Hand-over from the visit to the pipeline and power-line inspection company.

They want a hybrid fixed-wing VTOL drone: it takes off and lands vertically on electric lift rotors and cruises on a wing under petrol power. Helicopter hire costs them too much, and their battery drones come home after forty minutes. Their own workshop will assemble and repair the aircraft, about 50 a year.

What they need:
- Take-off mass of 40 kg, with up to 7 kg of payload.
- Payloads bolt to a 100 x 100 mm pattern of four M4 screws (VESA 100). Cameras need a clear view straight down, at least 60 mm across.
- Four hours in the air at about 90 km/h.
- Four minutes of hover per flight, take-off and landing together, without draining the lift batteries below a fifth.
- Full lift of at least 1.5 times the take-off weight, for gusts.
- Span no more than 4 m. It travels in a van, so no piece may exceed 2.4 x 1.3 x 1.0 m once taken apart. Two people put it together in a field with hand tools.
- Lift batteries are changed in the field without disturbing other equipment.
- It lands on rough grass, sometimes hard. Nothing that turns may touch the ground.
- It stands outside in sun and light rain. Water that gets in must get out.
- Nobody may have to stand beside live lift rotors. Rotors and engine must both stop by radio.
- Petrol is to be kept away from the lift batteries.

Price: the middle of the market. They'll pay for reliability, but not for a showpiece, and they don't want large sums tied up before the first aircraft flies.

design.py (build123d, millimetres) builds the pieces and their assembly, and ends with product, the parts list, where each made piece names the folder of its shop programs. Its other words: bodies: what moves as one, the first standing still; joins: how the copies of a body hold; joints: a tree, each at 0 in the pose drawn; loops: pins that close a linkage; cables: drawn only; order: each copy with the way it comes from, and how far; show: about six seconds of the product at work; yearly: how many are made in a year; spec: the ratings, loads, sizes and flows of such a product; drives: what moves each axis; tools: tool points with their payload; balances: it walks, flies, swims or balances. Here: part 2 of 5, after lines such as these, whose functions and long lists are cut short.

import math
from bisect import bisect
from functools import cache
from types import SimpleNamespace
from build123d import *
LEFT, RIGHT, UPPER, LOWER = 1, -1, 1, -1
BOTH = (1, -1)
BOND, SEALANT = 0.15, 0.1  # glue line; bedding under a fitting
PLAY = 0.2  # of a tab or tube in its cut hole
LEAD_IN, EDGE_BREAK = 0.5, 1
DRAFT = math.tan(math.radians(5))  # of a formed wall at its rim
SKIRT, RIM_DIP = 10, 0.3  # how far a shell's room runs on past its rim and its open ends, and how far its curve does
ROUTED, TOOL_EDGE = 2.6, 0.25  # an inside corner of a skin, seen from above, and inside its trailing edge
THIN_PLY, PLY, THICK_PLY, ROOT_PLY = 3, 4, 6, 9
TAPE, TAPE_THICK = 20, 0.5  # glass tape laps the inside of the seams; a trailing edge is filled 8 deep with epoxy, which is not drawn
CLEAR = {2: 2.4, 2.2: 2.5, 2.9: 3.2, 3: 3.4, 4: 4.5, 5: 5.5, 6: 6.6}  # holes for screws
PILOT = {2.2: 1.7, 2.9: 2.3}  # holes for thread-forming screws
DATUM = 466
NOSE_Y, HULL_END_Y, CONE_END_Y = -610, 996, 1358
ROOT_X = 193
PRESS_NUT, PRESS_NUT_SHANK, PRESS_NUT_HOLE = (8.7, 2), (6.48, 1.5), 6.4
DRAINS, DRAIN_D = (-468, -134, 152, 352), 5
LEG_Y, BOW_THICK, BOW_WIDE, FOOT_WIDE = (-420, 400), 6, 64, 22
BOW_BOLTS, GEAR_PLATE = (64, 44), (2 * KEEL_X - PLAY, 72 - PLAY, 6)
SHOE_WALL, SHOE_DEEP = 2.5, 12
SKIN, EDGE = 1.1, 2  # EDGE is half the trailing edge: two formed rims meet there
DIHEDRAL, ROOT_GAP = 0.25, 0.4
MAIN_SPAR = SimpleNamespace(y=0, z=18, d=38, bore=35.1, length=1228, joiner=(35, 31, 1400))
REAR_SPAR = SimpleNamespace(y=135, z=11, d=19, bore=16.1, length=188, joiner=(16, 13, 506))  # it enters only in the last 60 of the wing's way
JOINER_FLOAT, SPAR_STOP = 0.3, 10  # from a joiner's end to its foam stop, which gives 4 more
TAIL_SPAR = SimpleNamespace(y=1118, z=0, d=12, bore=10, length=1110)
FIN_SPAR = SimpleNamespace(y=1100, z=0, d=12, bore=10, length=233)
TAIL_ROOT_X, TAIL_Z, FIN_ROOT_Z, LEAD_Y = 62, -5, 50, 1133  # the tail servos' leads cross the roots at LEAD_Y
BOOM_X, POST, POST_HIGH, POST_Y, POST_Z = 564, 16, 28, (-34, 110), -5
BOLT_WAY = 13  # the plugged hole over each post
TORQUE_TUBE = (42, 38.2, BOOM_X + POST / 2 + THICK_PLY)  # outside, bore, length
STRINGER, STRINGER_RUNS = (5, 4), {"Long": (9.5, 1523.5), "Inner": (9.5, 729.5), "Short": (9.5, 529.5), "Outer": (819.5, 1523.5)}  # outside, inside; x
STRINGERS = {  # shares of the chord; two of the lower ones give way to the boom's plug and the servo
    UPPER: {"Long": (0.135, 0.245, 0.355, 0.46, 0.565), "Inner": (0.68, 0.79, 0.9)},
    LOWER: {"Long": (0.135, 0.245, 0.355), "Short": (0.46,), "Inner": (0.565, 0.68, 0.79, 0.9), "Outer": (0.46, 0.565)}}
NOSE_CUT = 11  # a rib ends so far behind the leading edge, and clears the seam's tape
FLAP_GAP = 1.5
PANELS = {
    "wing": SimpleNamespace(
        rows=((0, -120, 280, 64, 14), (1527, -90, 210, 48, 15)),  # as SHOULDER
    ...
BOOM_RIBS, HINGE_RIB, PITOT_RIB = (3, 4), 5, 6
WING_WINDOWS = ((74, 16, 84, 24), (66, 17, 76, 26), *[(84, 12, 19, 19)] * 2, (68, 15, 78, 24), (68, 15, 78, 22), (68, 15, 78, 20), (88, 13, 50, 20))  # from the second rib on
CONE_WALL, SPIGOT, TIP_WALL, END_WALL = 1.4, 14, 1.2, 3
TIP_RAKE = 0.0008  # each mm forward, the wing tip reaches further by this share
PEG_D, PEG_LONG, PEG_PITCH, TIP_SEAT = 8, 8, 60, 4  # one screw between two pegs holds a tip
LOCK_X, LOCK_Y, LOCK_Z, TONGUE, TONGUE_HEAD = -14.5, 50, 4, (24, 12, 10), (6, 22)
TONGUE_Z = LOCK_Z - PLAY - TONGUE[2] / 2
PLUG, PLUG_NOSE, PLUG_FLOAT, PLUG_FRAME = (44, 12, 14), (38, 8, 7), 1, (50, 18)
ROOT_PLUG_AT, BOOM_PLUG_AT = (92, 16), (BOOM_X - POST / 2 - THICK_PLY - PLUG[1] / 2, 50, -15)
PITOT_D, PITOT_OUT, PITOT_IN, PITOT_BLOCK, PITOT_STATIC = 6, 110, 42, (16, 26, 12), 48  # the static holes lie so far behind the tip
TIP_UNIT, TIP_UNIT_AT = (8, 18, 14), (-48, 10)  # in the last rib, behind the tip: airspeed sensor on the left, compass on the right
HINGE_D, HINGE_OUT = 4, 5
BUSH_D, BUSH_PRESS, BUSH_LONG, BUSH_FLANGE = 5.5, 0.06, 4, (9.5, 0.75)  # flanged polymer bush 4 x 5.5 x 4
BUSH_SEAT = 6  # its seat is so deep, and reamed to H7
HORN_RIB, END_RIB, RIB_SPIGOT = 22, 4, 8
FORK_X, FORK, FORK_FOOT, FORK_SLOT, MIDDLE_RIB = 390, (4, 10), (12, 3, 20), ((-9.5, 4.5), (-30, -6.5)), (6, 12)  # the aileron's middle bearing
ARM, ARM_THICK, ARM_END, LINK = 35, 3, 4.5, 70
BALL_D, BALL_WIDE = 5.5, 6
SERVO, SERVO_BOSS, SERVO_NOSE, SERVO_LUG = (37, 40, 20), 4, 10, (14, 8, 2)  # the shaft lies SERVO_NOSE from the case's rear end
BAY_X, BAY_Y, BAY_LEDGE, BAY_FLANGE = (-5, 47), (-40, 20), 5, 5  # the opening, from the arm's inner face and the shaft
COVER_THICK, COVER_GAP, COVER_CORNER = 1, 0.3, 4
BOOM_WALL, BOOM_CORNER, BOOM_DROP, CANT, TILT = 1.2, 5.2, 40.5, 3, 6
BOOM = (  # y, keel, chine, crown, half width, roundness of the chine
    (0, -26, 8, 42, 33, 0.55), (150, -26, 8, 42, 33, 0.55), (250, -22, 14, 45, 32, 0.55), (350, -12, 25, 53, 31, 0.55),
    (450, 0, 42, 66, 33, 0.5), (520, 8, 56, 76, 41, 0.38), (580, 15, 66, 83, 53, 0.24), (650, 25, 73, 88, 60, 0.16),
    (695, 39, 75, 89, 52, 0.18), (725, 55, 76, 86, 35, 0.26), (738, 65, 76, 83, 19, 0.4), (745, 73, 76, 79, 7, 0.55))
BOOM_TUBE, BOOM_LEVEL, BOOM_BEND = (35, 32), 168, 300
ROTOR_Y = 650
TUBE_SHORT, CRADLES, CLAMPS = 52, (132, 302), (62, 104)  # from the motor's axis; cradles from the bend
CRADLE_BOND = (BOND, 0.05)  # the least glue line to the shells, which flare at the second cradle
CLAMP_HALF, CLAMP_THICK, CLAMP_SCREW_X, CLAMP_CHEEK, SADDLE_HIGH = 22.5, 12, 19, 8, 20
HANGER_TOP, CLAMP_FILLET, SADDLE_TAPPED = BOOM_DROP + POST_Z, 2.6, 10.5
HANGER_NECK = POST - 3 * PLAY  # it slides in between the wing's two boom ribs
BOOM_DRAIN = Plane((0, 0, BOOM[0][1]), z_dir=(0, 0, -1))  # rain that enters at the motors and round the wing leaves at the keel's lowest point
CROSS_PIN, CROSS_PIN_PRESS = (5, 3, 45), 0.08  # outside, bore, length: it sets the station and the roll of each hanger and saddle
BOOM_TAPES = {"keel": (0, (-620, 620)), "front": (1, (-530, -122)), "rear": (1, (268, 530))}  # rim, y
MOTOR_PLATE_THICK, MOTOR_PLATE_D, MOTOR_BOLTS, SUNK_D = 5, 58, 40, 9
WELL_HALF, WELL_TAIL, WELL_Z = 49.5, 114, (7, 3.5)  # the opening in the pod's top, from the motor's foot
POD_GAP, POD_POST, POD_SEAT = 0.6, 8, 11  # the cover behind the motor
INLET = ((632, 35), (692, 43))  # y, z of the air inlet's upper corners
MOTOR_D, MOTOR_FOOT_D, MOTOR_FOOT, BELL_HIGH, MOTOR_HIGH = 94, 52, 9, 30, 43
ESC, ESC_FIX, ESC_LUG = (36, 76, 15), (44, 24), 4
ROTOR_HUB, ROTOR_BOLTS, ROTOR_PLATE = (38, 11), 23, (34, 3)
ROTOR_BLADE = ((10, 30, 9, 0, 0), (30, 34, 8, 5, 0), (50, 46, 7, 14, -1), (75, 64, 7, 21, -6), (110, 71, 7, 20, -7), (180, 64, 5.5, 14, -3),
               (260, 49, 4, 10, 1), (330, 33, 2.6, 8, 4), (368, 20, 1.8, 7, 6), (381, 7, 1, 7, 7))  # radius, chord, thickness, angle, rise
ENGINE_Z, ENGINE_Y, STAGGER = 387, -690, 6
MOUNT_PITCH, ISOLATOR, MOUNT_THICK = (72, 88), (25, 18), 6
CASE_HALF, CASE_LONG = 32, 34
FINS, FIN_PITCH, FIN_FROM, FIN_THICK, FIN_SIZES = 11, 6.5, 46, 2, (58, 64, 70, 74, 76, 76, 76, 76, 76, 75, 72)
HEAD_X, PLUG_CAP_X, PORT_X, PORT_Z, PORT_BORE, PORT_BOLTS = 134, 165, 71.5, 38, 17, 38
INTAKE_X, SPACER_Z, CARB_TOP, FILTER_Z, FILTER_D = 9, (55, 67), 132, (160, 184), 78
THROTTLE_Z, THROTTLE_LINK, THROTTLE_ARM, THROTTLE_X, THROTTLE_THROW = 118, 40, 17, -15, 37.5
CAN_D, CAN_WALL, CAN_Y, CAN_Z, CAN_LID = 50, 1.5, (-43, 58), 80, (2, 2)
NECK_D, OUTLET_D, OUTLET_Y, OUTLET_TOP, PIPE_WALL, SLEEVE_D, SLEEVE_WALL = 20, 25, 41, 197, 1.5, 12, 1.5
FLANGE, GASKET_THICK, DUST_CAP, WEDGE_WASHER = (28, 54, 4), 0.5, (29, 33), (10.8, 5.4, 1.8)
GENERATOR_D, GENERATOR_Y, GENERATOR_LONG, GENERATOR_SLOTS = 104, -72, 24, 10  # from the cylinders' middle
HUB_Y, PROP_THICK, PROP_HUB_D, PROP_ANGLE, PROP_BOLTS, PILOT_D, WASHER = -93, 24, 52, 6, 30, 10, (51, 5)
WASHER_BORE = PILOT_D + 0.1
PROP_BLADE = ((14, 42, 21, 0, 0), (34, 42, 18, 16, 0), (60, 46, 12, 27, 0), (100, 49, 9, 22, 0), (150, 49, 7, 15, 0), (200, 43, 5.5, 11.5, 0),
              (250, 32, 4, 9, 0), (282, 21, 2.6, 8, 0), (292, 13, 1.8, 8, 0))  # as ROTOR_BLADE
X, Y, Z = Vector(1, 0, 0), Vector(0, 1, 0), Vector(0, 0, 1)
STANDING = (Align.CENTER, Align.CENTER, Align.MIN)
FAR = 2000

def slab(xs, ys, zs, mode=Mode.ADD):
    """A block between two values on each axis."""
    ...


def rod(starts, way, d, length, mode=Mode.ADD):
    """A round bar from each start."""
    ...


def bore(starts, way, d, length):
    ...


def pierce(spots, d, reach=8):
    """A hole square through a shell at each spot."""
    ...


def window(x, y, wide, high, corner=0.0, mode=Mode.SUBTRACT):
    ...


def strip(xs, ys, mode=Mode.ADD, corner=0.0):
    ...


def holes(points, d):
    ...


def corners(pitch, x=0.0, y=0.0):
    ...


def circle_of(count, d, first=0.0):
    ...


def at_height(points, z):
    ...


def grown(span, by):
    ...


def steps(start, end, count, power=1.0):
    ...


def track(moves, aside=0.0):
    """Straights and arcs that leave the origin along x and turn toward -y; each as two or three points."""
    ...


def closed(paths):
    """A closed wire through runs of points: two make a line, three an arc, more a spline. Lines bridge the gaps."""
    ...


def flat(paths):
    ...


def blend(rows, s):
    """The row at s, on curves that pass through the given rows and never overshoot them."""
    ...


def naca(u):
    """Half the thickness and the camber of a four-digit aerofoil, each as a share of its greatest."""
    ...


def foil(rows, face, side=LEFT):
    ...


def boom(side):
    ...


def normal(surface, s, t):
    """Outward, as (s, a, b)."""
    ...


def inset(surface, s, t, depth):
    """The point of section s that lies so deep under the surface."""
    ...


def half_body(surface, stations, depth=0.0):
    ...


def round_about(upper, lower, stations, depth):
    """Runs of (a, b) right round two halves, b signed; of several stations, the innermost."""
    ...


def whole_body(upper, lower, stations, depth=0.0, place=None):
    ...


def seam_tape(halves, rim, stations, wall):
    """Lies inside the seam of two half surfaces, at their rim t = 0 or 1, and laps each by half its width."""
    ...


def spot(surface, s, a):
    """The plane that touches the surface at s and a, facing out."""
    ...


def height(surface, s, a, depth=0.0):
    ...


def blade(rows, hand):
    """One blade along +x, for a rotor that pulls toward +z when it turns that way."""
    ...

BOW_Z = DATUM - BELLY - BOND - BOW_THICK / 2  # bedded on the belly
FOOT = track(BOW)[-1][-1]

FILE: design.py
@cache
def make_gear_plate():
    with BuildPart() as plate:
        with BuildSketch():
            RectangleRounded(*GEAR_PLATE[:2], 6)
            window(0, 0, 40, 48, 8)
            holes(corners(BOW_BOLTS), 6)
        extrude(amount=GEAR_PLATE[2])
    return plate.part


@cache
def make_shoe():
    sole = BOW_Z + FOOT.Y
    with BuildPart() as shoe:
        Box(BOW_THICK + 2 * SHOE_WALL, FOOT_WIDE + 2 * SHOE_WALL, sole + SHOE_DEEP, align=STANDING)
        fillet(shoe.edges().filter_by(Axis.Z) + shoe.edges().group_by(Axis.Z)[0], 2)
        with Locations((0, 0, sole)):
            Box(BOW_THICK + 2 * BOND, FOOT_WIDE + 2 * BOND, SHOE_DEEP, align=STANDING, mode=Mode.SUBTRACT)
        chamfer(shoe.faces().sort_by(Axis.Z)[-1].inner_wires()[0].edges(), LEAD_IN)
    return shoe.part


# ---------------------------------------------------------------- Wing, tailplane and fin
# A right-hand panel is the mirror image of the left: its span runs along -x. The fin is built as a right-hand panel.

ARM_X = HORN_RIB - ARM_THICK  # from a control surface's inner end to its horn and to the servo's arm
TIP_UNIT_X = PANELS["wing"].rows[-1][0] - LEAD_IN - TIP_UNIT[0] / 2
SERVO_X = ARM_THICK + SERVO_BOSS  # from the arm's inner face to the case
LUG_SCREWS = [(SERVO_X + SERVO[0] / 2, SERVO_NOSE - SERVO[1] / 2 + end * (SERVO[1] + SERVO_LUG[1]) / 2) for end in BOTH]
COVER_X, COVER_Y = grown(BAY_X, BAY_LEDGE), grown(BAY_Y, BAY_LEDGE)
COVER_SCREWS = [(x, y) for x in grown(COVER_X, -4.5) for y in grown(COVER_Y, -4.5)]


def wing_place(side):
    return Pos(side * (ROOT_X + ROOT_GAP), 0, DATUM) * Rot(0, -side * DIHEDRAL, 0)


def panel_place(name, side):
    if name == "fin":
        return Pos(0, 0, DATUM + FIN_ROOT_Z) * Rot(0, 90, 0)
    return wing_place(side) if name == "wing" else Pos(side * TAIL_ROOT_X, 0, DATUM + TAIL_Z)


def span_of(name):
    return PANELS[name].rows[-1][0]


def web_y(name):
    """The front face of the rear web."""
    panel = PANELS[name]
    return panel.hinge[0] - panel.flap[0][0] - 2 - THIN_PLY


def panel_stations(name):
    """They run on a little past the panel's ends."""
    span = span_of(name)
    return steps(-SKIRT, span + SKIRT, 4) if len(PANELS[name].rows) == 2 else steps(-span / 12, span + span / 12, 28)


@cache
def panel_body(name, face, side, depth):
    return half_body(foil(PANELS[name].rows, face, side), panel_stations(name), depth)


def servo_centre(name):
    """Where the servo's shaft meets the inner face of its arm, on a left-hand panel: one link's length ahead of the hinge."""
    panel = PANELS[name]
    return Vector(panel.flap_x + ARM_X, panel.hinge[0] - math.sqrt(LINK**2 - (panel.hinge[1] - panel.servo_z) ** 2), panel.servo_z)


def handed(side, point):
    return Vector(side * point[0], point[1], point[2]) if isinstance(point, tuple) else Vector(side * point.X, point.Y, point.Z)


def cover_plane(name, side):
    """The seat of a servo cover: it spans the skin's inside from edge to edge of the window, with x along the span."""
    centre, lower = servo_centre(name), foil(PANELS[name].rows, LOWER)
    inside = lambda x, y: -height(lower, centre.X + x, centre.Y + y, SKIN)
    (a, b), (c, d) = [[inside(x, y) for y in COVER_Y] for x in COVER_X]
    along, aft = (c + d - a - b) / 2 / (COVER_X[1] - COVER_X[0]), (b + d - a - c) / 2 / (COVER_Y[1] - COVER_Y[0])
    z = (a + b + c + d) / 4 - along * sum(COVER_X) / 2 - aft * sum(COVER_Y) / 2 + 0.3
    across = handed(side, (1, 0, along))
    return Plane(handed(side, (centre.X, centre.Y, z)), x_dir=across, z_dir=across.cross(Vector(0, 1, aft)))


def cut_out(side, xs, ys, corner=ROUTED):
    with BuildSketch() as sketch:
        strip([side * x for x in xs], ys, corner=corner)
    return sketch.sketch.face()


def skin_cuts(name, face, side):
    """The openings in a skin, seen from above."""
    panel, centre, cuts = PANELS[name], servo_centre(name), {}
    if face == LOWER:
        cuts["servo bay"] = cut_out(side, [centre.X + x for x in COVER_X], [centre.Y + y for y in COVER_Y], COVER_CORNER)
    if name == "wing" and face == LOWER:
        for which, y in zip(("front", "rear"), POST_Y):
            cuts[f"{which} hanger"] = cut_out(side, grown((BOOM_X, BOOM_X), POST / 2 + 1), grown((y, y), CLAMP_THICK / 2 + 1))
        cuts["boom plug"] = cut_out(side, grown((BOOM_PLUG_AT[0],) * 2, PLUG[1] / 2 + 1), grown((BOOM_PLUG_AT[1],) * 2, PLUG[0] / 2 + 1))
    if name == "wing":
        cuts["aileron"] = cut_out(side, (panel.flap_x - FLAP_GAP, span_of(name) + 20), (panel.hinge[0] - panel.cove, panel.rows[0][2]))
    return cuts


def pitot_start():
    x = PANELS["wing"].ribs[PITOT_RIB][0] - PITOT_BLOCK[0] / 2
    return Vector(x, blend(PANELS["wing"].rows, x)[1], 0)


def boom_ways(side):
    return [spot(foil(PANELS["wing"].rows, UPPER, side), BOOM_X, y) for y in POST_Y]


def skin_holes(name, face, side):
    """Each drilled hole of a skin: its plane and size."""
    found = []
    if name == "wing" and face == UPPER:
        found += [(plane, BOLT_WAY) for plane in boom_ways(side)]
    if name == "wing" and side == LEFT:
        found.append((Plane(pitot_start(), z_dir=-Y), PITOT_D + PLAY))
    return found


@cache
def make_skin(name, face, side):
    panel = PANELS[name]
    with BuildPart() as skin:
        add(panel_body(name, face, side, 0))
        slab((0, side * (span_of(name) - BOND)), (-FAR, FAR if name == "wing" else panel.hinge[0] - panel.cove), (face * BOND / 2, face * FAR), Mode.INTERSECT)
        for opening in skin_cuts(name, face, side).values():
            extrude(opening, amount=100, both=True, mode=Mode.SUBTRACT)
        for plane, d in skin_holes(name, face, side):
            pierce([plane], d, 10)
        add(panel_body(name, face, side, SKIN), mode=Mode.SUBTRACT)
    return skin.part


def nose_run(name):
    return grown((0, span_of(name)), -1)


@cache
def make_nose_tape(name, side):
    with BuildPart() as tape:
        add(seam_tape([foil(PANELS[name].rows, face, side) for face in BOTH], 0, panel_stations(name), SKIN))
        slab([side * x for x in nose_run(name)], (-FAR, FAR), (-FAR, FAR), Mode.INTERSECT)
        if name == "wing" and side == LEFT:
            pierce([Plane(pitot_start(), z_dir=-Y)], PITOT_D + PLAY, 10)
    return tape.part


def stringers():
    return [(run, face, share) for face, runs in STRINGERS.items() for run, shares in runs.items() for share in shares]


def stringer_plane(face, share, x, side=LEFT):
    """Square to a stringer at x; it lies flat against the skin, along one of the wing's straight lines."""
    surface, t, span = foil(PANELS["wing"].rows, face, side), math.acos(1 - share) * 2 / math.pi, span_of("wing")
    root, tip = [surface.place(s, *inset(surface, s, t, SKIN + BOND + STRINGER[0] / 2)) for s in (0, span)]
    outward = surface.place(*normal(surface, span / 2, t))
    return Plane(root + (tip - root) * x / span, x_dir=outward.cross(tip - root), z_dir=tip - root)


@cache
def make_stringer(run):
    start, end = STRINGER_RUNS[run]
    with BuildPart() as stringer:
        with BuildSketch():
            Rectangle(STRINGER[0], STRINGER[0])
            window(0, 0, STRINGER[1], STRINGER[1])
        extrude(amount=end - start)
    return stringer.part


def crosses(run, x):
    return STRINGER_RUNS[run][0] < x < STRINGER_RUNS[run][1]


def wing_rib_cuts(k):
    """Holes for the tubes, notches for the stringers, and the windows."""
    panel = PANELS["wing"]
    x, thick = panel.ribs[k]
    for spar, d, length in ((MAIN_SPAR, MAIN_SPAR.d, MAIN_SPAR.length), (MAIN_SPAR, *TORQUE_TUBE[::2]), (REAR_SPAR, REAR_SPAR.d, REAR_SPAR.length)):
        if x < length:
            holes([(spar.y, spar_z(spar, x + thick / 2))], d + PLAY)
    for run, face, share in stringers():
        if crosses(run, x):
            plane = stringer_plane(face, share, x + thick / 2)
            with Locations(Pos(plane.origin.Y, plane.origin.Z) * Rot(0, 0, -math.degrees(math.atan2(plane.y_dir.Y, plane.y_dir.Z)))):
                window(0, STRINGER[0] / 2, STRINGER[0] + 2 * PLAY, 2 * STRINGER[0] + PLAY)
    if k == 0:
        window(LOCK_Y, TONGUE_Z, TONGUE[1] + PLAY, TONGUE[2] + PLAY)
        window(*ROOT_PLUG_AT, PLUG[0] + PLAY, PLUG[1] + PLAY)
    else:
        window(*WING_WINDOWS[k - 1], 9)
    if k == len(panel.ribs) - 1:
        window(*TIP_UNIT_AT, TIP_UNIT[1] + PLAY, TIP_UNIT[2] + PLAY)
    elif k not in BOOM_RIBS:
        window(blend(panel.rows, x)[1] + 44, 8, 38, 22, 9)
    if k == HINGE_RIB:
        holes([panel.hinge], BUSH_D)


def spar_z(spar, x):
    """The wing's tubes lie level, so they sink in a panel that rises."""
    return spar.z - x * math.tan(math.radians(DIHEDRAL))


def tip_pegs(name):
    """y and z of the two pegs that locate a tip in the last rib."""
    _, nose, tail, _, camber = PANELS[name].rows[-1]
    first = {"wing": -20, "tailplane": 1150, "fin": 1178}[name]
    return [(y, camber * naca((y - nose) / (tail - nose))[1]) for y in (first, first + PEG_PITCH * (1 if name != "fin" else 0.5))]


def tip_screw(name):
    return tuple((a + b) / 2 for a, b in zip(*tip_pegs(name)))


@cache
def make_rib(name, k):
    panel = PANELS[name]
    x, thick = panel.ribs[k]
    upper, lower, last = foil(panel.rows, UPPER), foil(panel.rows, LOWER), k == len(panel.ribs) - 1
    _, nose, tail, _, _ = blend(panel.rows, x)
    with BuildPart() as rib:
        with BuildSketch():
            add(flat(round_about(upper, lower, [x, x + thick], SKIN + BOND)))
            end = web_y(name) if x + thick > panel.flap_x else tail - 24
            strip((nose + NOSE_CUT, end), (-FAR, FAR), Mode.INTERSECT)
            if last:
                holes(tip_pegs(name), PEG_D + PLAY)
                holes([tip_screw(name)], PRESS_NUT_HOLE)
            if name == "wing":
                wing_rib_cuts(k)
            else:
                spar = TAIL_SPAR if name == "tailplane" else FIN_SPAR
                if name == "tailplane" or not last:
                    holes([(spar.y, spar.z)], spar.d + PLAY)
                if not last:
                    high = 2 * height(upper, x + thick, end - 30) - 13
                    strip((LEAD_Y - 4.5, end - 14), (-high / 2, high / 2), Mode.SUBTRACT, high / 3)
        extrude(amount=thick)
    return rib.part


@cache
def make_rear_web(name):
    """Closes the panel ahead of its control surface."""
    panel, y = PANELS[name], web_y(name) + THIN_PLY
    stations = steps(panel.flap_x - FLAP_GAP, span_of(name), 16)
    with BuildPart() as web:
        with BuildSketch():
            add(flat([[(x, face * height(foil(panel.rows, face), x, y, SKIN + BOND)) for x in stations[::face]] for face in BOTH]))
        extrude(amount=THIN_PLY)
    return web.part


@cache
def make_tip(name, side=LEFT):
    """Closes a panel and carries the outer hinge bush; with it off, the control surface comes out. The wing's tip curls up, and is hollow."""
    panel = PANELS[name]
    upper, lower, length = foil(panel.tip, UPPER), foil(panel.tip, LOWER), panel.tip[-1][0]

    def place(s, a, b):
        if not panel.curl:
            return Vector(s, a, b)
        return Vector(s * TIP_RAKE * (panel.tip[0][2] - a), a, b - panel.curl).rotate(Axis.Y, -math.degrees(s / panel.curl)) + Z * panel.curl

    with BuildPart() as tip:
        add(whole_body(upper, lower, steps(0, length, 10 if panel.curl else 5), 0, place))
        if panel.curl:
            add(whole_body(upper, lower, steps(2, length - 4, 10), TIP_WALL, place), mode=Mode.SUBTRACT)
            bore([(-1, y, 12) for y in (-52, 88)], X, 18, 4)  # powder comes out here
            rod((1, *panel.hinge), X, 11, 7)
            rod((1, *tip_screw(name)), X, 18, TIP_SEAT - 1)
        bore((0, *tip_screw(name)), X, CLEAR[4], TIP_SEAT)
        bore((TIP_SEAT, *tip_screw(name)), X, 8, length)
        bore((0, *panel.hinge), X, BUSH_D, BUSH_SEAT)
        rod([(1, *peg) for peg in tip_pegs(name)], -X, PEG_D, PEG_LONG + 1)
        chamfer(tip.edges().group_by(Axis.X)[0], LEAD_IN)
        if side == RIGHT:
            mirror(about=Plane.YZ, mode=Mode.REPLACE)
    return tip.part


@cache
def make_post():
    """Bonded between two ribs: the bolt of a boom or of a wing lock bears on it."""
    with BuildPart() as post:
        Box(POST, POST, POST_HIGH, align=STANDING)
        bore((0, 0, 0), Z, CLEAR[6], POST_HIGH)
    return post.part


@cache
def make_lock_tongue():
    """Stands out of the wing's root rib and slides in under a post, where a screw through the shoulder holds it. Drawn from the side."""
    with BuildPart() as tongue:
        with BuildSketch() as profile:
            strip((-TONGUE[0], ROOT_PLY), (-TONGUE[2] / 2, TONGUE[2] / 2))
            chamfer(profile.vertices().group_by(Axis.X)[0], 2.5)
            strip((ROOT_PLY, ROOT_PLY + TONGUE_HEAD[0]), (-TONGUE_HEAD[1] / 2, TONGUE_HEAD[1] / 2))
        extrude(amount=TONGUE[1])
        bore((LOCK_X, -TONGUE[2] / 2, TONGUE[1] / 2), Y, 6, TONGUE[2])
    return tongue.part


@cache
def make_spar_stop(d):
    """Keeps the joiner in the middle. It is bonded in from the outer end of its tube against a gauge rod, so no epoxy gets on the sliding seat."""
    with BuildPart() as stop:
        with BuildSketch():
            Circle(d / 2 - BOND)
        extrude(amount=SPAR_STOP)
    return stop.part


@cache
def make_pitot_block():
    with BuildPart() as block:
        Box(*PITOT_BLOCK)
        bore((0, -PITOT_BLOCK[1] / 2, 0), Y, PITOT_D + PLAY, PITOT_BLOCK[1])
        chamfer(block.edges().filter_by(GeomType.CIRCLE), LEAD_IN)
    return block.part


@cache
def make_servo_frame(name, side):
    """Bonded on the lower skin round its window: the servo hangs on two posts, and the cover lies on the ledge."""
    centre, seat = servo_centre(name), cover_plane(name, LEFT)
    around = lambda xs, ys: ([centre.X + x for x in xs], [centre.Y + y for y in ys])
    top, lug = centre.Z + 9, centre.Z + SERVO_LUG[2] / 2
    with BuildPart() as frame:
        slab(*around(grown(COVER_X, BAY_FLANGE), grown(COVER_Y, BAY_FLANGE)), (-60, 0))
        split(bisect_by=seat.offset(3.5), keep=Keep.BOTTOM)
        slab(*around(grown(BAY_X, 2), grown(BAY_Y, 2)), (-60, top))
        slab(*around(BAY_X, BAY_Y), (-FAR, FAR), Mode.SUBTRACT)
        with Locations(seat), Locations(*at_height(COVER_SCREWS, -3)):
            Cylinder(3.5, 11, align=STANDING)
        for (x, y), wall in zip(LUG_SCREWS, BAY_Y[::-1]):
            slab(*around((x - 6, x + 6), (y + math.copysign(3.5, y - wall), wall)), (lug, top))
        lower = foil(PANELS[name].rows, LOWER)
        add(half_body(lower, steps(centre.X - 20, centre.X + 62, 4), SKIN + BOND).fuse(Solid.make_box(FAR, 2 * FAR, 50, Plane((-100, -FAR / 2, -1)))), mode=Mode.INTERSECT)
        with BuildSketch(seat):
            strip(COVER_X, COVER_Y, corner=COVER_CORNER)
        extrude(amount=-5, mode=Mode.SUBTRACT)
        with Locations(seat), Locations(*at_height(COVER_SCREWS, -1)):
            Cylinder(PILOT[2.2] / 2, 10, align=STANDING, mode=Mode.SUBTRACT)
        bore([(centre.X + x, centre.Y + y, lug) for x, y in LUG_SCREWS], Z, PILOT[2.9], 10)
        slab(*around((34, 44), (BAY_Y[0] - 3, BAY_Y[0] + 1)), (centre.Z - 4, top), Mode.SUBTRACT)  # the lead's way
        if side == RIGHT:
            mirror(about=Plane.YZ, mode=Mode.REPLACE)
    return frame.part


@cache
def make_servo_cover():
    with BuildPart() as cover:
        with BuildSketch():
            strip(grown(COVER_X, -COVER_GAP), grown(COVER_Y, -COVER_GAP), corner=COVER_CORNER)
            window(ARM_THICK / 2 + 4, 0, 16, 38, 3)
            holes(COVER_SCREWS, CLEAR[2.2])
        extrude(amount=COVER_THICK)
    return cover.part


# ---------------------------------------------------------------- Ailerons, elevators and rudder
# Each is symmetric about its own middle plane, with x along the hinge from its inner end.


def flap_length(name):
    return span_of(name) - FLAP_GAP - PANELS[name].flap_x


def flap_points(name, x, depth):
    """Nose radius, the point where the flat side leaves the nose, and the trailing corner."""
    radius, chord = [a + (b - a) * x / flap_length(name) for a, b in zip(*PANELS[name].flap)]
    lean = math.asin(radius / math.hypot(chord, EDGE)) - math.atan2(EDGE, chord)
    radius -= depth
    return radius, (radius * math.sin(lean), radius * math.cos(lean)), (chord - depth, EDGE - depth / math.cos(lean) + depth * math.tan(lean))


def flap_body(name, face, xs, depth):
    wires = []
    for x in xs:
        radius, shoulder, (chord, edge) = flap_points(name, x, depth)
        dip = math.asin(RIM_DIP / radius) * bool(depth)
        nose = (-radius * math.cos(dip), -radius * math.sin(dip))
        runs = [[nose, (-radius * math.sqrt(0.5), radius * math.sqrt(0.5)), shoulder], [(chord, edge)]]
        runs += [[(chord + DRAFT * SKIRT, -SKIRT)], [(nose[0] - DRAFT * SKIRT, -SKIRT)]] if depth else [[(chord, 0)]]
        wires.append(closed([[Vector(x, a, face * b) for a, b in run] for run in runs]))
    return Solid.make_loft(wires, ruled=True)


def flap_plug(name, xs, depth, short=0.0):
    """The whole section between two stations, so deep under the skin, less its last part."""
    wires = []
    for x in xs:
        radius, (a, b), (chord, edge) = flap_points(name, x, depth)
        end = (chord - short * (chord - a), edge + short * (b - edge))
        wires.append(closed([[Vector(x, *p) for p in run] for run in ([(a, -b), (-radius, 0), (a, b)], [end], [(end[0], -end[1])])]))
    return Solid.make_loft(wires, ruled=True)


def flap_span(name):
    return HORN_RIB + BOND, flap_length(name) - END_RIB - BOND


def fork_slot():
    return cut_out(LEFT, [FORK_X + x for x in FORK_SLOT[0]], FORK_SLOT[1])


@cache
def make_flap_shell(name, face):
    with BuildPart() as shell:
        add(flap_body(name, face, flap_span(name), 0))
        split(bisect_by=Plane((0, 0, face * BOND / 2), z_dir=Z * face))
        add(flap_body(name, face, grown(flap_span(name), SKIRT), SKIN), mode=Mode.SUBTRACT)
        if name == "wing":
            extrude(fork_slot(), amount=100, both=True, mode=Mode.SUBTRACT)
    return shell.part


def flap_tapes(name):
    """The runs of tape in a control surface's nose, between its ribs."""
    start, end = HORN_RIB + RIB_SPIGOT + 1, flap_length(name) - END_RIB - RIB_SPIGOT - 1
    return {"inner ": (start, FORK_X + FORK_SLOT[0][0] - 1), "outer ": (FORK_X + MIDDLE_RIB[1] + 1, end)} if name == "wing" else {"": (start, end)}


@cache
def make_flap_tape(name, which=""):
    wires = []
    for x in flap_tapes(name)[which]:
        outer = flap_points(name, x, SKIN + BOND)[0]
        lap = min(TAPE / 2 / (outer + SKIN), 1.3)
        arcs = [[Vector(x, -radius * math.cos(turn), radius * math.sin(turn)) for turn in (-way * lap, 0, way * lap)] for radius, way in ((outer, 1), (outer - TAPE_THICK, -1))]
        wires.append(closed(arcs))
    with BuildPart() as tape:
        add(Solid.make_loft(wires, ruled=True))
    return tape.part


def horn_tip(name, side):
    """The horn hangs straight down from the hinge; a right-hand surface is a left one turned over."""
    droop = math.radians(PANELS[name].droop)
    return ARM * math.sin(droop), -side * ARM * math.cos(droop)


@cache
def make_horn_rib(name, side):
    with BuildPart() as rib:
        add(flap_plug(name, (0, HORN_RIB), 0))
        add(flap_plug(name, (HORN_RIB - 1, HORN_RIB + RIB_SPIGOT), SKIN + BOND, 0.2))
        y, z = horn_tip(name, side)
        with BuildSketch(Plane.YZ.offset(ARM_X)):
            Polygon(*[(14, 0), (y - ARM_END, z), (y + ARM_END, z), (38, 0)][::side], align=None)
            with Locations((y, z)):
                Circle(ARM_END + 0.5)
        extrude(amount=ARM_THICK)
        add(flap_plug(name, (2, HORN_RIB + RIB_SPIGOT + 1), SKIN + 1.6, 0.45), mode=Mode.SUBTRACT)
        rod((1, 0, 0), X, HINGE_D + 4, 16)
        bore((0, 0, 0), X, HINGE_D + PLAY / 2, HORN_RIB)
        bore((ARM_X, y, z), X, 3.1, ARM_THICK)
    return rib.part


@cache
def make_middle_rib():
    with BuildPart() as rib:
        add(flap_plug("wing", [FORK_X + x for x in MIDDLE_RIB], SKIN + BOND, 0.2))
        bore((FORK_X, 0, 0), X, HINGE_D + PLAY / 2, MIDDLE_RIB[1])
    return rib.part


@cache
def make_aileron_fork():
    """Bonded on the rear web: holds the hinge rod up and down, and lets it out to the rear."""
    web, gap = web_y("wing") + THIN_PLY - PANELS["wing"].hinge[0], HINGE_D + 1.5 * PLAY
    with BuildPart() as fork:
        with BuildSketch(Plane.YZ) as side:
            strip((web, HINGE_D + 1), (-FORK[1] / 2, FORK[1] / 2))
            strip((-gap, FAR), (-gap / 2, gap / 2), Mode.SUBTRACT, 1)
            chamfer([v for v in side.vertices().group_by(Axis.X)[-1] if abs(v.Y) < gap], EDGE_BREAK)
        extrude(amount=FORK[0] / 2, both=True)
        with Locations((0, web + FORK_FOOT[1] / 2, 0)):
            Box(*FORK_FOOT)
    return fork.part


@cache
def make_end_rib(name):
    end = flap_length(name)
    with BuildPart() as rib:
        add(flap_plug(name, (end - END_RIB, end), 0))
        add(flap_plug(name, (end - END_RIB - RIB_SPIGOT, end - 1), SKIN + BOND, 0.2))
        bore((end, 0, 0), -X, HINGE_D + PLAY / 2, END_RIB + RIB_SPIGOT)
    return rib.part


# ---------------------------------------------------------------- Booms

BOOM_END = BOOM[-1][0]
MOTOR_RISE = SADDLE_HIGH + MOTOR_PLATE_THICK  # from the tube's axis to the motor's foot
BOOM_RUN = (ROTOR_Y - BOOM_LEVEL + MOTOR_RISE * math.sin(math.radians(TILT))) / math.cos(math.radians(TILT))  # from the bend to the motor's axis
BEND_HALF = BOOM_BEND * math.tan(math.radians(TILT / 2))
BOOM_PATH = ((BOOM_LEVEL - BEND_HALF, 0), (TILT, BOOM_BEND), (BOOM_RUN - TUBE_SHORT - BEND_HALF, 0))
CLAMP_SCREWS = [(side * CLAMP_SCREW_X, -y) for y in CLAMPS for side in BOTH]
POD_SCREWS = [(side * 10, -sum(CLAMPS) / 2) for side in BOTH]
ESC_SCREWS = [(side * ESC_FIX[0] / 2, side * ESC_FIX[1] / 4) for side in BOTH]


def boom_place(side):
    return wing_place(side) * Pos(side * BOOM_X, 0, -BOOM_DROP) * Rot(0, side * (CANT + DIHEDRAL), 0)


def arm_place(end, along=BOOM_RUN, up=0.0):
    """On the rising end of a boom's tube, with y pointing away from the wing."""
    return Rot(0, 0, 90 - 90 * end) * Pos(0, BOOM_LEVEL, 0) * Rot(TILT, 0, 0) * Pos(0, along, up)


@cache
def boom_body(side, depth):
    reach = BOOM_END - depth
    return half_body(boom(side), [reach * math.sin(math.pi / 2 * (0.96 * share)) / math.sin(0.48 * math.pi) for share in steps(-1, 1, 60)], depth)


def well_points(gap=0.0):
    """Seen from the side, from the motor's foot."""
    return (gap - WELL_TAIL, WELL_Z[0] + gap), (WELL_HALF, WELL_Z[1] + gap), (WELL_HALF, 40), (gap - WELL_TAIL, 40)


def boom_cuts():
    """The shell's openings seen from the side, as (y, z)."""
    rows = PANELS["wing"].rows
    under = [(a, BOOM_DROP - b - 4) for a, b in (inset(foil(rows, LOWER), BOOM_X, t, 0) for t in steps(0.12, 1, 12))]
    _, nose, tail, _, _ = blend(rows, BOOM_X - 30)
    under = [(nose - 3, BOOM_DROP - 6), *under[1:-1], (tail + 4, under[-1][1])]
    cuts = {"wing seat": flat([under, [(under[-1][0], 70)], [(under[0][0], 70)]])}
    for which, end in (("front", -1), ("rear", 1)):
        well = [(arm_place(end, BOOM_RUN + y, MOTOR_RISE + z)).position for y, z in well_points()]
        cuts[f"{which} motor well"] = flat([[(p.Y, p.Z)] for p in well])
        cuts[f"{which} air way"] = flat([[(end * y, z)] for y, z in (*INLET, (INLET[1][0], 0), (INLET[0][0], 0))])
    return {label: face.fillet_2d(BOOM_CORNER, face.vertices()) for label, face in cuts.items()}


@cache
def make_boom_shell(side):
    with BuildPart() as shell:
        add(boom_body(side, 0))
        split(bisect_by=Plane((side * BOND / 2, 0, 0), z_dir=X * side))
        add(boom_body(side, BOOM_WALL), mode=Mode.SUBTRACT)
        extrude([Plane.YZ * face for face in boom_cuts().values()], amount=100, both=True, mode=Mode.SUBTRACT)
        pierce([BOOM_DRAIN], DRAIN_D)
    return shell.part


@cache
def make_pod_cover():
    """Closes the pod behind its motor. With it off, four screws free the plate with motor and controller."""
    foot, outline = arm_place(1, BOOM_RUN, MOTOR_RISE), flat([[corner] for corner in well_points(POD_GAP)])
    with BuildPart() as cover:
        for side in BOTH:
            add(foot.inverse() * half_body(boom(side), steps(ROTOR_Y - WELL_TAIL - 16, ROTOR_Y - WELL_HALF + 16, 6)))
        (y0, z0), (y1, z1) = well_points(POD_GAP + EDGE_BREAK)[:2]
        level = Plane((0, y0, z0), x_dir=X, z_dir=(0, z0 - z1, y1 - y0))
        plan = split(cover.part, bisect_by=level, mode=Mode.PRIVATE).faces().filter_by(level)
        extrude(plan, amount=40, both=True, mode=Mode.INTERSECT)  # blunts its edge
        extrude(Plane.YZ * outline.fillet_2d(BOOM_CORNER - POD_GAP, outline.vertices()), amount=100, both=True, mode=Mode.INTERSECT)
        slab((-FAR, FAR), (-WELL_HALF, FAR), (-FAR, FAR), Mode.SUBTRACT)
        rod(at_height(POD_SCREWS, 0), Z, POD_POST, POD_SEAT)
        bore(at_height(POD_SCREWS, 0), Z, CLEAR[3], POD_SEAT)
        bore(at_height(POD_SCREWS, POD_SEAT), Z, 6.2, 10)
    return cover.part


def boom_pins():
    """Where each cross pin passes the axis of the tube: the hangers', then the saddles'."""
    return [Vector(0, y, 0) for y in POST_Y] + [arm_place(end, BOOM_RUN - y).position for end in BOTH for y in CLAMPS]


@cache
def make_boom_tube():
    half = [[Vector(0, p.X, -p.Y) for p in path] for path in track(BOOM_PATH)]
    other = [[Vector(0, -p.Y, p.Z) for p in path[::-1]] for path in half[::-1]]
    with BuildPart() as tube:
        with BuildLine() as path:
            Line(*other[0]), ThreePointArc(*other[1]), Line(other[2][0], half[0][1]), ThreePointArc(*half[1]), Line(*half[2])
        with BuildSketch(Plane(other[0][0], z_dir=other[0][1] - other[0][0])):
            Circle(BOOM_TUBE[0] / 2)
            holes([(0, 0)], BOOM_TUBE[1])
        sweep(path=path.line)
        bore([at - X * CLAMP_HALF for at in boom_pins()], X, CROSS_PIN[0], 2 * CLAMP_HALF)
    return tube.part


@cache
def make_boom_tape(which):
    rim, (start, end) = BOOM_TAPES[which]
    with BuildPart() as tape:
        add(seam_tape([boom(side) for side in BOTH], rim, steps(start, end, round((end - start) / 30)), BOOM_WALL))
        if which == "keel":
            pierce([BOOM_DRAIN], DRAIN_D)
    return tape.part


@cache
def make_boom_cradle(k):
    """Stands square to the tube and holds the shells; the leads pass over it."""
    points = []
    for t in steps(0, 0.62, 14):
        choices = []
        for face in (0, THIN_PLY):
            plane, y = arm_place(1, CRADLES[k] + face), BOOM_LEVEL + CRADLES[k]
            for _ in range(4):
                z, x = inset(boom(LEFT), y, t, BOOM_WALL + CRADLE_BOND[k])
                y = plane.position.Y - (z - plane.position.Z) * math.tan(math.radians(TILT))
            choices.append((x, (z - plane.position.Z) / math.cos(math.radians(TILT))))
        points.append((min(x for x, _ in choices) * (t > 0), max(z for _, z in choices)))
    with BuildPart() as cradle:
        with BuildSketch():
            add(flat([points, [(-x, z) for x, z in points[::-1]]]))
            strip((-FAR, FAR), (6, FAR), Mode.SUBTRACT)
            strip((-FAR, FAR), (-FAR, points[0][1] + 3.5), Mode.SUBTRACT)  # the keel's tape passes
            holes([(0, 0)], BOOM_TUBE[0] + PLAY)
        extrude(amount=THIN_PLY)
    return cradle.part


def tube_seat():
    """Half a glue seat between two straight cheeks."""
    radius = (BOOM_TUBE[0] + PLAY) / 2
    holes([(0, 0)], 2 * radius)
    strip((-radius, radius), (-FAR, 0), Mode.SUBTRACT)


def pin_hole(roll):
    """Its start and its way, through both cheeks."""
    way = X.rotate(Axis.Z, -roll)
    return Z * CLAMP_THICK / 2 - way * (CLAMP_HALF + 1), way


@cache
def make_clamp_saddle():
    """Bonded and pinned on the boom's tube; the motor plate is screwed down on two."""
    with BuildPart() as saddle:
        with BuildSketch():
            strip((-CLAMP_HALF, CLAMP_HALF), (-CLAMP_CHEEK, SADDLE_HIGH))
            tube_seat()
        extrude(amount=CLAMP_THICK)
        bore(*pin_hole(0), CROSS_PIN[0], FAR)
        tops = [(side * CLAMP_SCREW_X, SADDLE_HIGH, CLAMP_THICK / 2) for side in BOTH]
        bore(tops, -Y, 3, SADDLE_TAPPED)
        bore(tops, -Y, 2.5, SADDLE_TAPPED + 1.5)
    return saddle.part


@cache
def make_hanger():
    """Bonded and pinned on the boom's tube; the slant of the pin cants the rotors. Its neck reaches up into the wing and takes the bolt."""
    with BuildPart() as hanger:
        with BuildSketch() as profile:
            Circle(CLAMP_HALF)
            strip((-FAR, FAR), (-FAR, 0), Mode.SUBTRACT)
            strip((-CLAMP_HALF, CLAMP_HALF), (-CLAMP_CHEEK, 0))
            strip((-HANGER_NECK / 2, HANGER_NECK / 2), (0, HANGER_TOP))
            fillet([v for v in profile.vertices() if abs(abs(v.X) - HANGER_NECK / 2) < 0.01 and 0 < v.Y < CLAMP_HALF], CLAMP_FILLET)
            chamfer(profile.vertices().group_by(Axis.Y)[-1], LEAD_IN)
            tube_seat()
        extrude(amount=CLAMP_THICK)
        bore(*pin_hole(CANT + DIHEDRAL), CROSS_PIN[0], FAR)
        bore((0, 0, CLAMP_THICK / 2), Y, 6, HANGER_TOP)
    return hanger.part

@cache
def make_motor_plate():
    with BuildPart() as plate:
        with BuildSketch() as plan:
            Circle(MOTOR_PLATE_D / 2)
            strip((-CLAMP_HALF - 1, CLAMP_HALF + 1), (-CLAMPS[1] - CLAMP_THICK / 2, 0), corner=3)
            holes([(0, 0)], 16)
            holes(CLAMP_SCREWS, CLEAR[3])
            holes(POD_SCREWS + ESC_SCREWS, 3)
        extrude(amount=MOTOR_PLATE_THICK)
        with Locations(*[Plane((x, y, 0), z_dir=-Z) for x, y in circle_of(4, MOTOR_BOLTS, 45)]):
            CounterSinkHole(CLEAR[4] / 2, SUNK_D / 2, counter_sink_angle=90)
    return plate.part


@cache
def make_rotor_plate():
    with BuildPart() as plate:
        with BuildSketch():
            Circle(ROTOR_PLATE[0] / 2)
            holes([(0, 0)], PILOT_D + PLAY)
            holes(circle_of(4, ROTOR_BOLTS, 45), CLEAR[4])
        extrude(amount=ROTOR_PLATE[1])
    return plate.part


# ---------------------------------------------------------------- Silencers, propeller washer, throttle bracket

FLANGE_TOP = PORT_Z + GASKET_THICK + FLANGE[2]
NECK_Z = (PORT_Z + GASKET_THICK + 1, CAN_Z - CAN_D / 2 + 5)
SLEEVE_Z = grown((CAN_Z, CAN_Z), CAN_D / 2 + 1.5)  # screw and key pass through a sleeve; the head bears on the flange
OUTLET_Z = (CAN_Z + CAN_D / 2 - 8, OUTLET_TOP)
PORT_SCREWS = [(0, end * PORT_BOLTS / 2) for end in BOTH]
CAN_HOLES = ((0, -1, NECK_D + 0.1), (OUTLET_Y, 1, OUTLET_D), *((y, way, SLEEVE_D + 0.1) for _, y in PORT_SCREWS for way in BOTH))  # y, up or down, size


@cache
def make_tube(d, inside, length, lead=0, mouth=0):
    """lead is a chamfer outside both ends, mouth one inside."""
    with BuildPart() as tube:
        with BuildSketch():
            Circle(d / 2)
            holes([(0, 0)], inside)
        extrude(amount=length)
        for size, group in ((lead, -1), (mouth, 0)):
            if size:
                chamfer(tube.edges().filter_by(GeomType.CIRCLE).group_by(SortBy.RADIUS)[group], size)
    return tube.part


def make_silencer_neck():
    return make_tube(NECK_D, NECK_D - 2 * PIPE_WALL, NECK_Z[1] - NECK_Z[0])


def make_silencer_sleeve():
    return make_tube(SLEEVE_D, SLEEVE_D - 2 * SLEEVE_WALL, SLEEVE_Z[1] - SLEEVE_Z[0])


def make_silencer_outlet():
    return make_tube(OUTLET_D, OUTLET_D - 2 * PIPE_WALL, OUTLET_Z[1] - OUTLET_Z[0])


@cache
def make_silencer_can():
    with BuildPart() as can:
        rod((0, CAN_Y[0], 0), Y, CAN_D, CAN_Y[1] - CAN_Y[0])
        bore((0, CAN_Y[0], 0), Y, CAN_D - 2 * CAN_WALL, CAN_Y[1] - CAN_Y[0])
        for y, way, d in CAN_HOLES:
            bore((0, y, 0), Z * way, d, CAN_D)
    return can.part


LID_SPIGOT_D = CAN_D - 2 * CAN_WALL - 0.2


@cache
def make_silencer_lid():
    """Its shoulder lies at z = 0, its spigot below."""
    with BuildPart() as lid:
        rod((0, 0, 0), Z, CAN_D, CAN_LID[0])
        chamfer(lid.edges().group_by(Axis.Z)[-1], EDGE_BREAK)
        rod((0, 0, 0), -Z, LID_SPIGOT_D, CAN_LID[1])
        chamfer(lid.edges().group_by(Axis.Z)[0], LEAD_IN)
    return lid.part


def port_plate(thick, port):
    with BuildPart() as plate:
        with BuildSketch():
            RectangleRounded(*FLANGE[:2], 9)
            holes([(0, 0)], port)
            holes(PORT_SCREWS, CLEAR[5])
        extrude(amount=thick)
    return plate.part


@cache
def make_silencer_flange():
    return port_plate(FLANGE[2], NECK_D + PLAY)


@cache
def make_exhaust_gasket():
    return port_plate(GASKET_THICK, PORT_BORE)


@cache
def make_propeller_washer():
    with BuildPart() as washer:
        Cylinder(WASHER[0] / 2, WASHER[1], align=STANDING)
        chamfer(washer.edges().group_by(Axis.Z)[-1], EDGE_BREAK)
        bore((0, 0, 0), Z, WASHER_BORE, WASHER[1])
        bore(at_height(circle_of(6, PROP_BOLTS, 30), 0), Z, CLEAR[5], WASHER[1])
    return washer.part


MINI_SERVO, MINI_NOSE, MINI_LUG_X, BRACKET_THICK = (26, 15, 30), 7, 10, 2  # along the shaft, across, high; the lugs' seat from the case's face
MINI_X = THROTTLE_X + ARM_THICK + SERVO_BOSS
MINI_SCREWS = [(-THROTTLE_LINK, THROTTLE_Z + MINI_NOSE - MINI_SERVO[2] / 2 + end * (MINI_SERVO[2] / 2 + 4)) for end in BOTH]  # y, z
CARB_RIB_X = MINI_X + MINI_LUG_X + BRACKET_THICK - INTAKE_X
BRACKET_SCREWS = [(-24, THROTTLE_Z - 28), (-24, THROTTLE_Z - 42)]


@cache
def make_throttle_bracket():
    (y, top), (_, bottom) = MINI_SCREWS
    with BuildPart() as bracket:
        with BuildSketch():
            strip((y - 11, y + 12), (bottom - 5, top + 5), corner=3)
            strip((y, BRACKET_SCREWS[0][0] + 5), (BRACKET_SCREWS[1][1] - 5, BRACKET_SCREWS[0][1] + 5), corner=3)
            window(y, (top + bottom) / 2, MINI_SERVO[1] + 0.6, MINI_SERVO[2] + 0.6)
            holes(MINI_SCREWS, CLEAR[2])
            holes(BRACKET_SCREWS, CLEAR[3])
        extrude(amount=BRACKET_THICK)
    return bracket.part


# ---------------------------------------------------------------- Bought: lift drive

MOTOR_SHAFT, MOTOR_TEETH, MOTOR_VENTS = 12, 18, 6


@cache
def make_lift_stator():
    """Foot, bearing tube with its two ball bearings, and the wound teeth."""
    with BuildPart() as stator:
        rod((0, 0, 0), Z, MOTOR_FOOT_D, MOTOR_FOOT + 1)
        rod((0, 0, 0), Z, 28, MOTOR_FOOT + BELL_HIGH - 6)
        with BuildSketch(Plane.XY.offset(MOTOR_FOOT + 1)):
            Circle(27)
            with PolarLocations(33.5, MOTOR_TEETH):
                Rectangle(17, 7)
        extrude(amount=20)
        bore((0, 0, 0), Z, MOTOR_SHAFT + 0.1, MOTOR_HIGH)
        bore((0, 0, 0), Z, 20, 4)
        bore(at_height(circle_of(4, MOTOR_BOLTS, 45), 0), Z, 4, 9)
    return stator.part


@cache
def make_lift_bell():
    """Magnet ring, vented top, rotor seat and shaft."""
    top = MOTOR_FOOT + BELL_HIGH
    with BuildPart() as bell:
        rod((0, 0, MOTOR_FOOT), Z, MOTOR_D, BELL_HIGH)
        chamfer(bell.edges().group_by(Axis.Z)[-1], 3)
        bore((0, 0, MOTOR_FOOT), Z, MOTOR_D - 8, BELL_HIGH - 5.9)
        with BuildSketch(Plane.XY.offset(top)):
            with PolarLocations(32, MOTOR_VENTS):
                SlotOverall(26, 15, rotation=90)
        extrude(amount=-7, mode=Mode.SUBTRACT)
        rod((0, 0, top), Z, ROTOR_HUB[0], MOTOR_HIGH - top)
        rod((0, 0, 1), Z, MOTOR_SHAFT, top - 1)
        rod((0, 0, 1), Z, 17, 2.9)
        rod((0, 0, MOTOR_HIGH), Z, PILOT_D - 0.1, ROTOR_HUB[1] + ROTOR_PLATE[1])
        bore(at_height(circle_of(4, ROTOR_BOLTS, 45), MOTOR_HIGH), -Z, 4, 8)
    return bell.part


def two_blades(rows, hand, hub_d, thick, bolts, d):
    with BuildPart() as screw:
        Cylinder(hub_d / 2, thick)
        with PolarLocations(0, 2):
            add(blade(rows, hand))
        with Locations(*[(0, 0, way * (thick / 2 + 5)) for way in BOTH]):
            Cylinder(hub_d / 2 + 0.5, 10, mode=Mode.SUBTRACT)
        bore((0, 0, -thick), Z, PILOT_D, 2 * thick)
        bore(at_height(bolts, -thick), Z, d, 2 * thick)
    return screw.part


@cache
def make_lift_rotor(hand):
    return two_blades(ROTOR_BLADE, hand, *ROTOR_HUB, circle_of(4, ROTOR_BOLTS, 45), CLEAR[4])


@cache
def make_speed_controller():
    """Hangs under the motor plate, which takes its heat; fins stand in the air from the inlet."""
    with BuildPart() as esc:
        with BuildSketch():
            RectangleRounded(*ESC[:2], 4)
        extrude(amount=-ESC[2])
        for x, y in ESC_SCREWS:
            slab((0, x + math.copysign(4, x)), (y - 5, y + 5), (-ESC_LUG, 0))
        with Locations((0, 0, -ESC[2])), GridLocations(6, 1, 5, 1):
            Box(3, ESC[1], 6, mode=Mode.SUBTRACT)
        bore(at_height(ESC_SCREWS, 0), -Z, CLEAR[3], ESC_LUG)
    return esc.part


# ---------------------------------------------------------------- Bought: engine, about its cylinders' middle

MOUNT_Y = NOSE_Y - THICK_PLY - ISOLATOR[1] - ENGINE_Y  # the mounting plate's rear face
CYLINDER_BOLTS = corners((38, 38))
CRANK_D = 15


@cache
def make_crankcase():
    with BuildPart() as case:
        with BuildSketch(Plane.XZ):
            RectangleRounded(2 * CASE_HALF, 62, 6)
        extrude(amount=CASE_LONG, both=True)
        rod((0, 0, 0), Y, 54, MOUNT_Y - 1)
        with BuildSketch(Plane.XZ.offset(-MOUNT_Y)):
            for x, z in corners(MOUNT_PITCH)[:2]:
                SlotCenterPoint((0, 0), (x, z), 22)
        extrude(amount=MOUNT_THICK)
        with Locations(Plane((0, -CASE_LONG, 0), z_dir=-Y)):
            Cone(26, 17, -GENERATOR_Y - CASE_LONG - GENERATOR_LONG + 2, align=STANDING)
        rod((0, 0, 0), -Y, 32, -GENERATOR_Y - 6)
        slab((INTAKE_X - 21, INTAKE_X + 21), (-20, 20), (0, SPACER_Z[0]))  # reed block
        bore((0, 30, 0), -Y, CRANK_D + 0.1, 120)
        bore((0, 22, 0), -Y, 50, 44)
        bore((INTAKE_X, 0, 0), Z, 20, SPACER_Z[0])
        for side in BOTH:
            bore((0, side * STAGGER, 0), X * side, 30, CASE_HALF)
        bore([(x, MOUNT_Y, z) for x, z in corners(MOUNT_PITCH)], -Y, CLEAR[6], MOUNT_THICK)
    return case.part


@cache
def make_crankshaft():
    """With its webs, and the hub that drives the generator and the propeller."""
    with BuildPart() as shaft:
        rod((0, 29, 0), -Y, CRANK_D, 29 - GENERATOR_Y)
        rod([(0, 21.9, 0), (0, -14.9, 0)], -Y, 46, 7)
        rod((0, GENERATOR_Y + 3, 0), -Y, 24, GENERATOR_Y + 3 - HUB_Y)
        rod((0, GENERATOR_Y, 0), -Y, 34, 3)
        rod((0, HUB_Y, 0), Y, 44, 13)
        rod((0, HUB_Y, 0), -Y, PILOT_D - 0.1, PROP_THICK + WASHER[1] + 5)
        chamfer(shaft.edges().group_by(Axis.Y)[0], 1)
        bore([(x, HUB_Y, z) for x, z in circle_of(6, PROP_BOLTS, 30)], Y, 5, 13)
    return shaft.part


@cache
def make_cylinder(side):
    """Barrel with ring fins, head with lengthwise fins, and the exhaust port on top."""
    fins_end = FIN_FROM + (FINS - 1) * FIN_PITCH + FIN_THICK
    with BuildPart() as cylinder:
        slab((CASE_HALF, CASE_HALF + 6), (-25, 25), (-25, 25))
        rod([(CASE_HALF + 6, y, z) for y, z in CYLINDER_BOLTS], X, 8.5, 5)
        rod((CASE_HALF, 0, 0), X, 45, fins_end + 6 - CASE_HALF)
        for k, size in enumerate(FIN_SIZES):
            with BuildSketch(Plane.YZ.offset(FIN_FROM + k * FIN_PITCH)):
                RectangleRounded(size, size, size / 4)
            extrude(amount=FIN_THICK)
        for k in range(-4, 5):
            with BuildSketch(Plane.XY.offset(k * 7.5)):
                with Locations((fins_end - 1, 0)):
                    Trapezoid(66 - abs(k) * 4, HEAD_X - fins_end + 1 - k * k * 0.6, 65, align=(Align.CENTER, Align.MIN), rotation=-90)
            extrude(amount=1.2, both=True)
        with BuildSketch(Plane.XY.offset(PORT_Z)):
            with Locations((PORT_X, 0)):
                RectangleRounded(FLANGE[0] - 3, FLANGE[1] - 2, 8)
        extrude(amount=-PORT_Z + 10)
        bore((fins_end + 6, 0, 0), X, 22, 30)
        rod((fins_end + 6, 0, 0), X, 11, 30)  # spark plug, M10 x 1
        bore((CASE_HALF, 0, 0), X, 36, fins_end - 8 - CASE_HALF)
        bore((PORT_X, 0, 0), Z, PORT_BORE, PORT_Z)
        bore([(PORT_X, y, PORT_Z) for _, y in PORT_SCREWS], -Z, 5, 14)
        if side == RIGHT:
            mirror(about=Plane.YZ, mode=Mode.REPLACE)
    return cylinder.part


@cache
def make_plug_cap():
    with BuildPart() as cap:
        rod((HEAD_X - 6, 0, 0), X, 17, PLUG_CAP_X - HEAD_X + 6)
        fillet(cap.edges().group_by(Axis.X)[-1], 2)
        rod((PLUG_CAP_X - 9, 0, 0), Y, 10, 20)
        bore((HEAD_X - 6, 0, 0), X, 11, 22)
    return cap.part


@cache
def make_heat_spacer():
    with BuildPart() as spacer:
        with BuildSketch(Plane.XY.offset(SPACER_Z[0])):
            RectangleRounded(56, 44, 9)
            holes([(0, 0)], 20)
        extrude(amount=SPACER_Z[1] - SPACER_Z[0])
    return spacer.part


@cache
def make_carburettor():
    """Flange, body with a round cover on one side, choke lever, hose barb and intake stack."""
    with BuildPart() as carb:
        with BuildSketch(Plane.XY.offset(SPACER_Z[1])):
            RectangleRounded(50, 38, 8)
        extrude(amount=6)
        rod(at_height(corners((40, 26)), SPACER_Z[1] + 6), Z, 7, 4)
        slab((-15, 15), (-17, 17), (SPACER_Z[1], CARB_TOP))
        rod((15, 0, SPACER_Z[1] + 26), X, 30, 5)
        rod((15, 0, THROTTLE_Z), X, 12, 9)
        slab((6, 27), (-20, -14), (CARB_TOP - 4, CARB_TOP))
        slab((CARB_RIB_X, CARB_RIB_X + 8), (-29, 0), (BRACKET_SCREWS[1][1] - 5, BRACKET_SCREWS[0][1] + 5))
        rod((0, 0, CARB_TOP), Z, 32, FILTER_Z[0] - CARB_TOP)
        rod([(0, 0, CARB_TOP + 9), (0, 0, FILTER_Z[0] - 8)], Z, 39, 3)
        rod((8, 17, SPACER_Z[1] + 20), Y, 4, 8)
        bore((0, 0, SPACER_Z[1]), Z, 20, FILTER_Z[0])
        bore((-15, 0, THROTTLE_Z), X, 5.1, 30)
        bore([(CARB_RIB_X, y, z) for y, z in BRACKET_SCREWS], X, 3, 8)
    return carb.part


@cache
def make_throttle():
    """Shaft, butterfly and lever; x counts from the lever's outer face."""
    bore_x = INTAKE_X - THROTTLE_X
    with BuildPart() as throttle:
        rod((0, 0, 0), X, 5, bore_x + 14)
        rod((0, 0, 0), X, 9, bore_x - 15.1)
        with Locations(Pos(bore_x, 0, 0) * Rot(45, 0, 0)):
            Cylinder(9.7, 1)
        with BuildSketch(Plane.YZ):
            window(0, -THROTTLE_ARM / 2, 8, THROTTLE_ARM + 8, 3.9, Mode.ADD)
            holes([(0, -THROTTLE_ARM)], 3.1)
        extrude(amount=ARM_THICK)
    return throttle.part


@cache
def make_air_filter():
    low, top = FILTER_Z
    with BuildPart() as air:
        with BuildSketch(Plane.XZ):
            r = FILTER_D / 2
            Polygon((10, low), (20, low), (r - 4, low + 4), (r - 3, low + 13), (r, low + 13), (r, top - 2), (r - 2, top), (r - 6, top), (r - 8, top - 2),
                    (0, top - 1), (0, top - 4), (r - 7, top - 5), (r - 7, low + 7), (10, low + 3), align=None)
        revolve(axis=Axis.Z)
        with Locations((0, 0, low + 10)), PolarLocations(r - 5, 8, 22.5):
            Box(8, 16, 3, mode=Mode.SUBTRACT)
    return air.part


@cache
def make_generator_bell():
    with BuildPart() as bell:
        rod((0, GENERATOR_Y, 0), Y, GENERATOR_D, GENERATOR_LONG)
        chamfer(bell.edges().group_by(Axis.Y)[0], 2.5)
        bore((0, GENERATOR_Y + 3, 0), Y, GENERATOR_D - 9, GENERATOR_LONG)
        with BuildSketch(Plane.XZ.offset(-GENERATOR_Y)):
            Circle(12)
            with PolarLocations(36, GENERATOR_SLOTS, 10):
                SlotOverall(16, 5, rotation=38)
        extrude(amount=-3, mode=Mode.SUBTRACT)
    return bell.part


@cache
def make_generator_stator():
    with BuildPart() as stator:
        with BuildSketch(Plane.XZ.offset(-GENERATOR_Y - 7)):
            Circle(28)
            with PolarLocations(36, 18):
                Rectangle(20, 8)
            holes([(0, 0)], 32)
        extrude(amount=-14)
    return stator.part


@cache
def make_propeller():
    return two_blades(PROP_BLADE, 1, PROP_HUB_D, PROP_THICK, circle_of(6, PROP_BOLTS, 30), CLEAR[5])


@cache
def make_dust_cap():
    with BuildPart() as cap:
        rod((0, 0, 2), -Z, DUST_CAP[0], DUST_CAP[1])
        with Locations((0, 0, 2)):
            Cone(9, 2, 4, align=STANDING)
        bore((0, 0, 0), -Z, OUTLET_D + PLAY, DUST_CAP[1])
    return cap.part


@cache
def make_isolator(d, high, thread, stud):
    """A rubber buffer with a stud below and a tapped hole above."""
    with BuildPart() as buffer:
        Cylinder(d / 2, high, align=STANDING)
        rod((0, 0, 0), -Z, thread, stud)
        bore((0, 0, high), -Z, thread, high / 2)
    return buffer.part


# ---------------------------------------------------------------- Bought: servos and links, x along the shaft from the arm's inner face


@cache
def make_servo_case():
    with BuildPart() as case:
        slab((SERVO_X, SERVO_X + SERVO[0]), (SERVO_NOSE - SERVO[1], SERVO_NOSE), (-SERVO[2] / 2, SERVO[2] / 2))
        fillet(case.edges().filter_by(Axis.X), 1.5)
        with Locations(*at_height(LUG_SCREWS, 0)):
            Box(*SERVO_LUG)
        bore(at_height(LUG_SCREWS, -5), Z, CLEAR[2.9], 10)
        rod((SERVO_X, 0, 0), -X, 13, 2)
        bore((0, 0, 0), X, 6, SERVO_X + 6)
        bore((SERVO_X + 2, 0, 0), X, 9, 4)
    return case.part


@cache
def make_servo_shaft():
    """The 25-tooth output, drawn plain"""
    with BuildPart() as shaft:
        rod((1, 0, 0), X, 5.9, SERVO_X + 4)
        rod((SERVO_X + 2.05, 0, 0), X, 8.9, 3.9)
        bore((1, 0, 0), X, 3, 7)
    return shaft.part


@cache
def make_servo_arm(length):
    with BuildPart() as arm:
        with BuildSketch(Plane.YZ):
            Circle(6)
            Polygon((-5.9, 0), (-4, -length), (4, -length), (5.9, 0), align=None)
            with Locations((0, -length)):
                Circle(4)
            holes([(0, 0)], 3.1)
            holes([(0, -length)], 3)
        extrude(amount=ARM_THICK)
        rod((1, 0, 0), X, 9, 3.5)
        bore((1, 0, 0), X, 5.9, 3.5)
    return arm.part


@cache
def make_mini_servo():
    shaft = Vector(THROTTLE_X, -THROTTLE_LINK, THROTTLE_Z)
    with BuildPart() as case:
        slab((SERVO_X, SERVO_X + MINI_SERVO[0]), (-MINI_SERVO[1] / 2, MINI_SERVO[1] / 2), (MINI_NOSE - MINI_SERVO[2], MINI_NOSE))
        lug_x = SERVO_X + MINI_LUG_X - 2
        slab((lug_x, lug_x + 2), (-6, 6), grown((MINI_NOSE - MINI_SERVO[2], MINI_NOSE), 7))
        bore([(lug_x, 0, z - shaft.Z) for _, z in MINI_SCREWS], X, CLEAR[2], 2)
        rod((SERVO_X, 0, 0), -X, 11, 2)
        bore((0, 0, 0), X, 6, SERVO_X + 6)
        bore((SERVO_X + 2, 0, 0), X, 9, 4)
    return case.part


@cache
def make_pushrod(length):
    """Two ball sockets on an M3 rod, along y."""
    with BuildPart() as link:
        rod((0, 0, 0), Y, 3, length)
        rod([(0, 0, 0), (0, length - 15, 0)], Y, 4, 15)
        rod([(-2.1, y, 0) for y in (0, length)], X, 8.5, 4.2)
        with Locations((0, 0, 0), (0, length, 0)):
            Sphere(BALL_D / 2 + 0.04, rotation=(0, 90, 0), mode=Mode.SUBTRACT)
        bore([(-3, y, 0) for y in (0, length)], X, 4.4, 6)
    return link.part
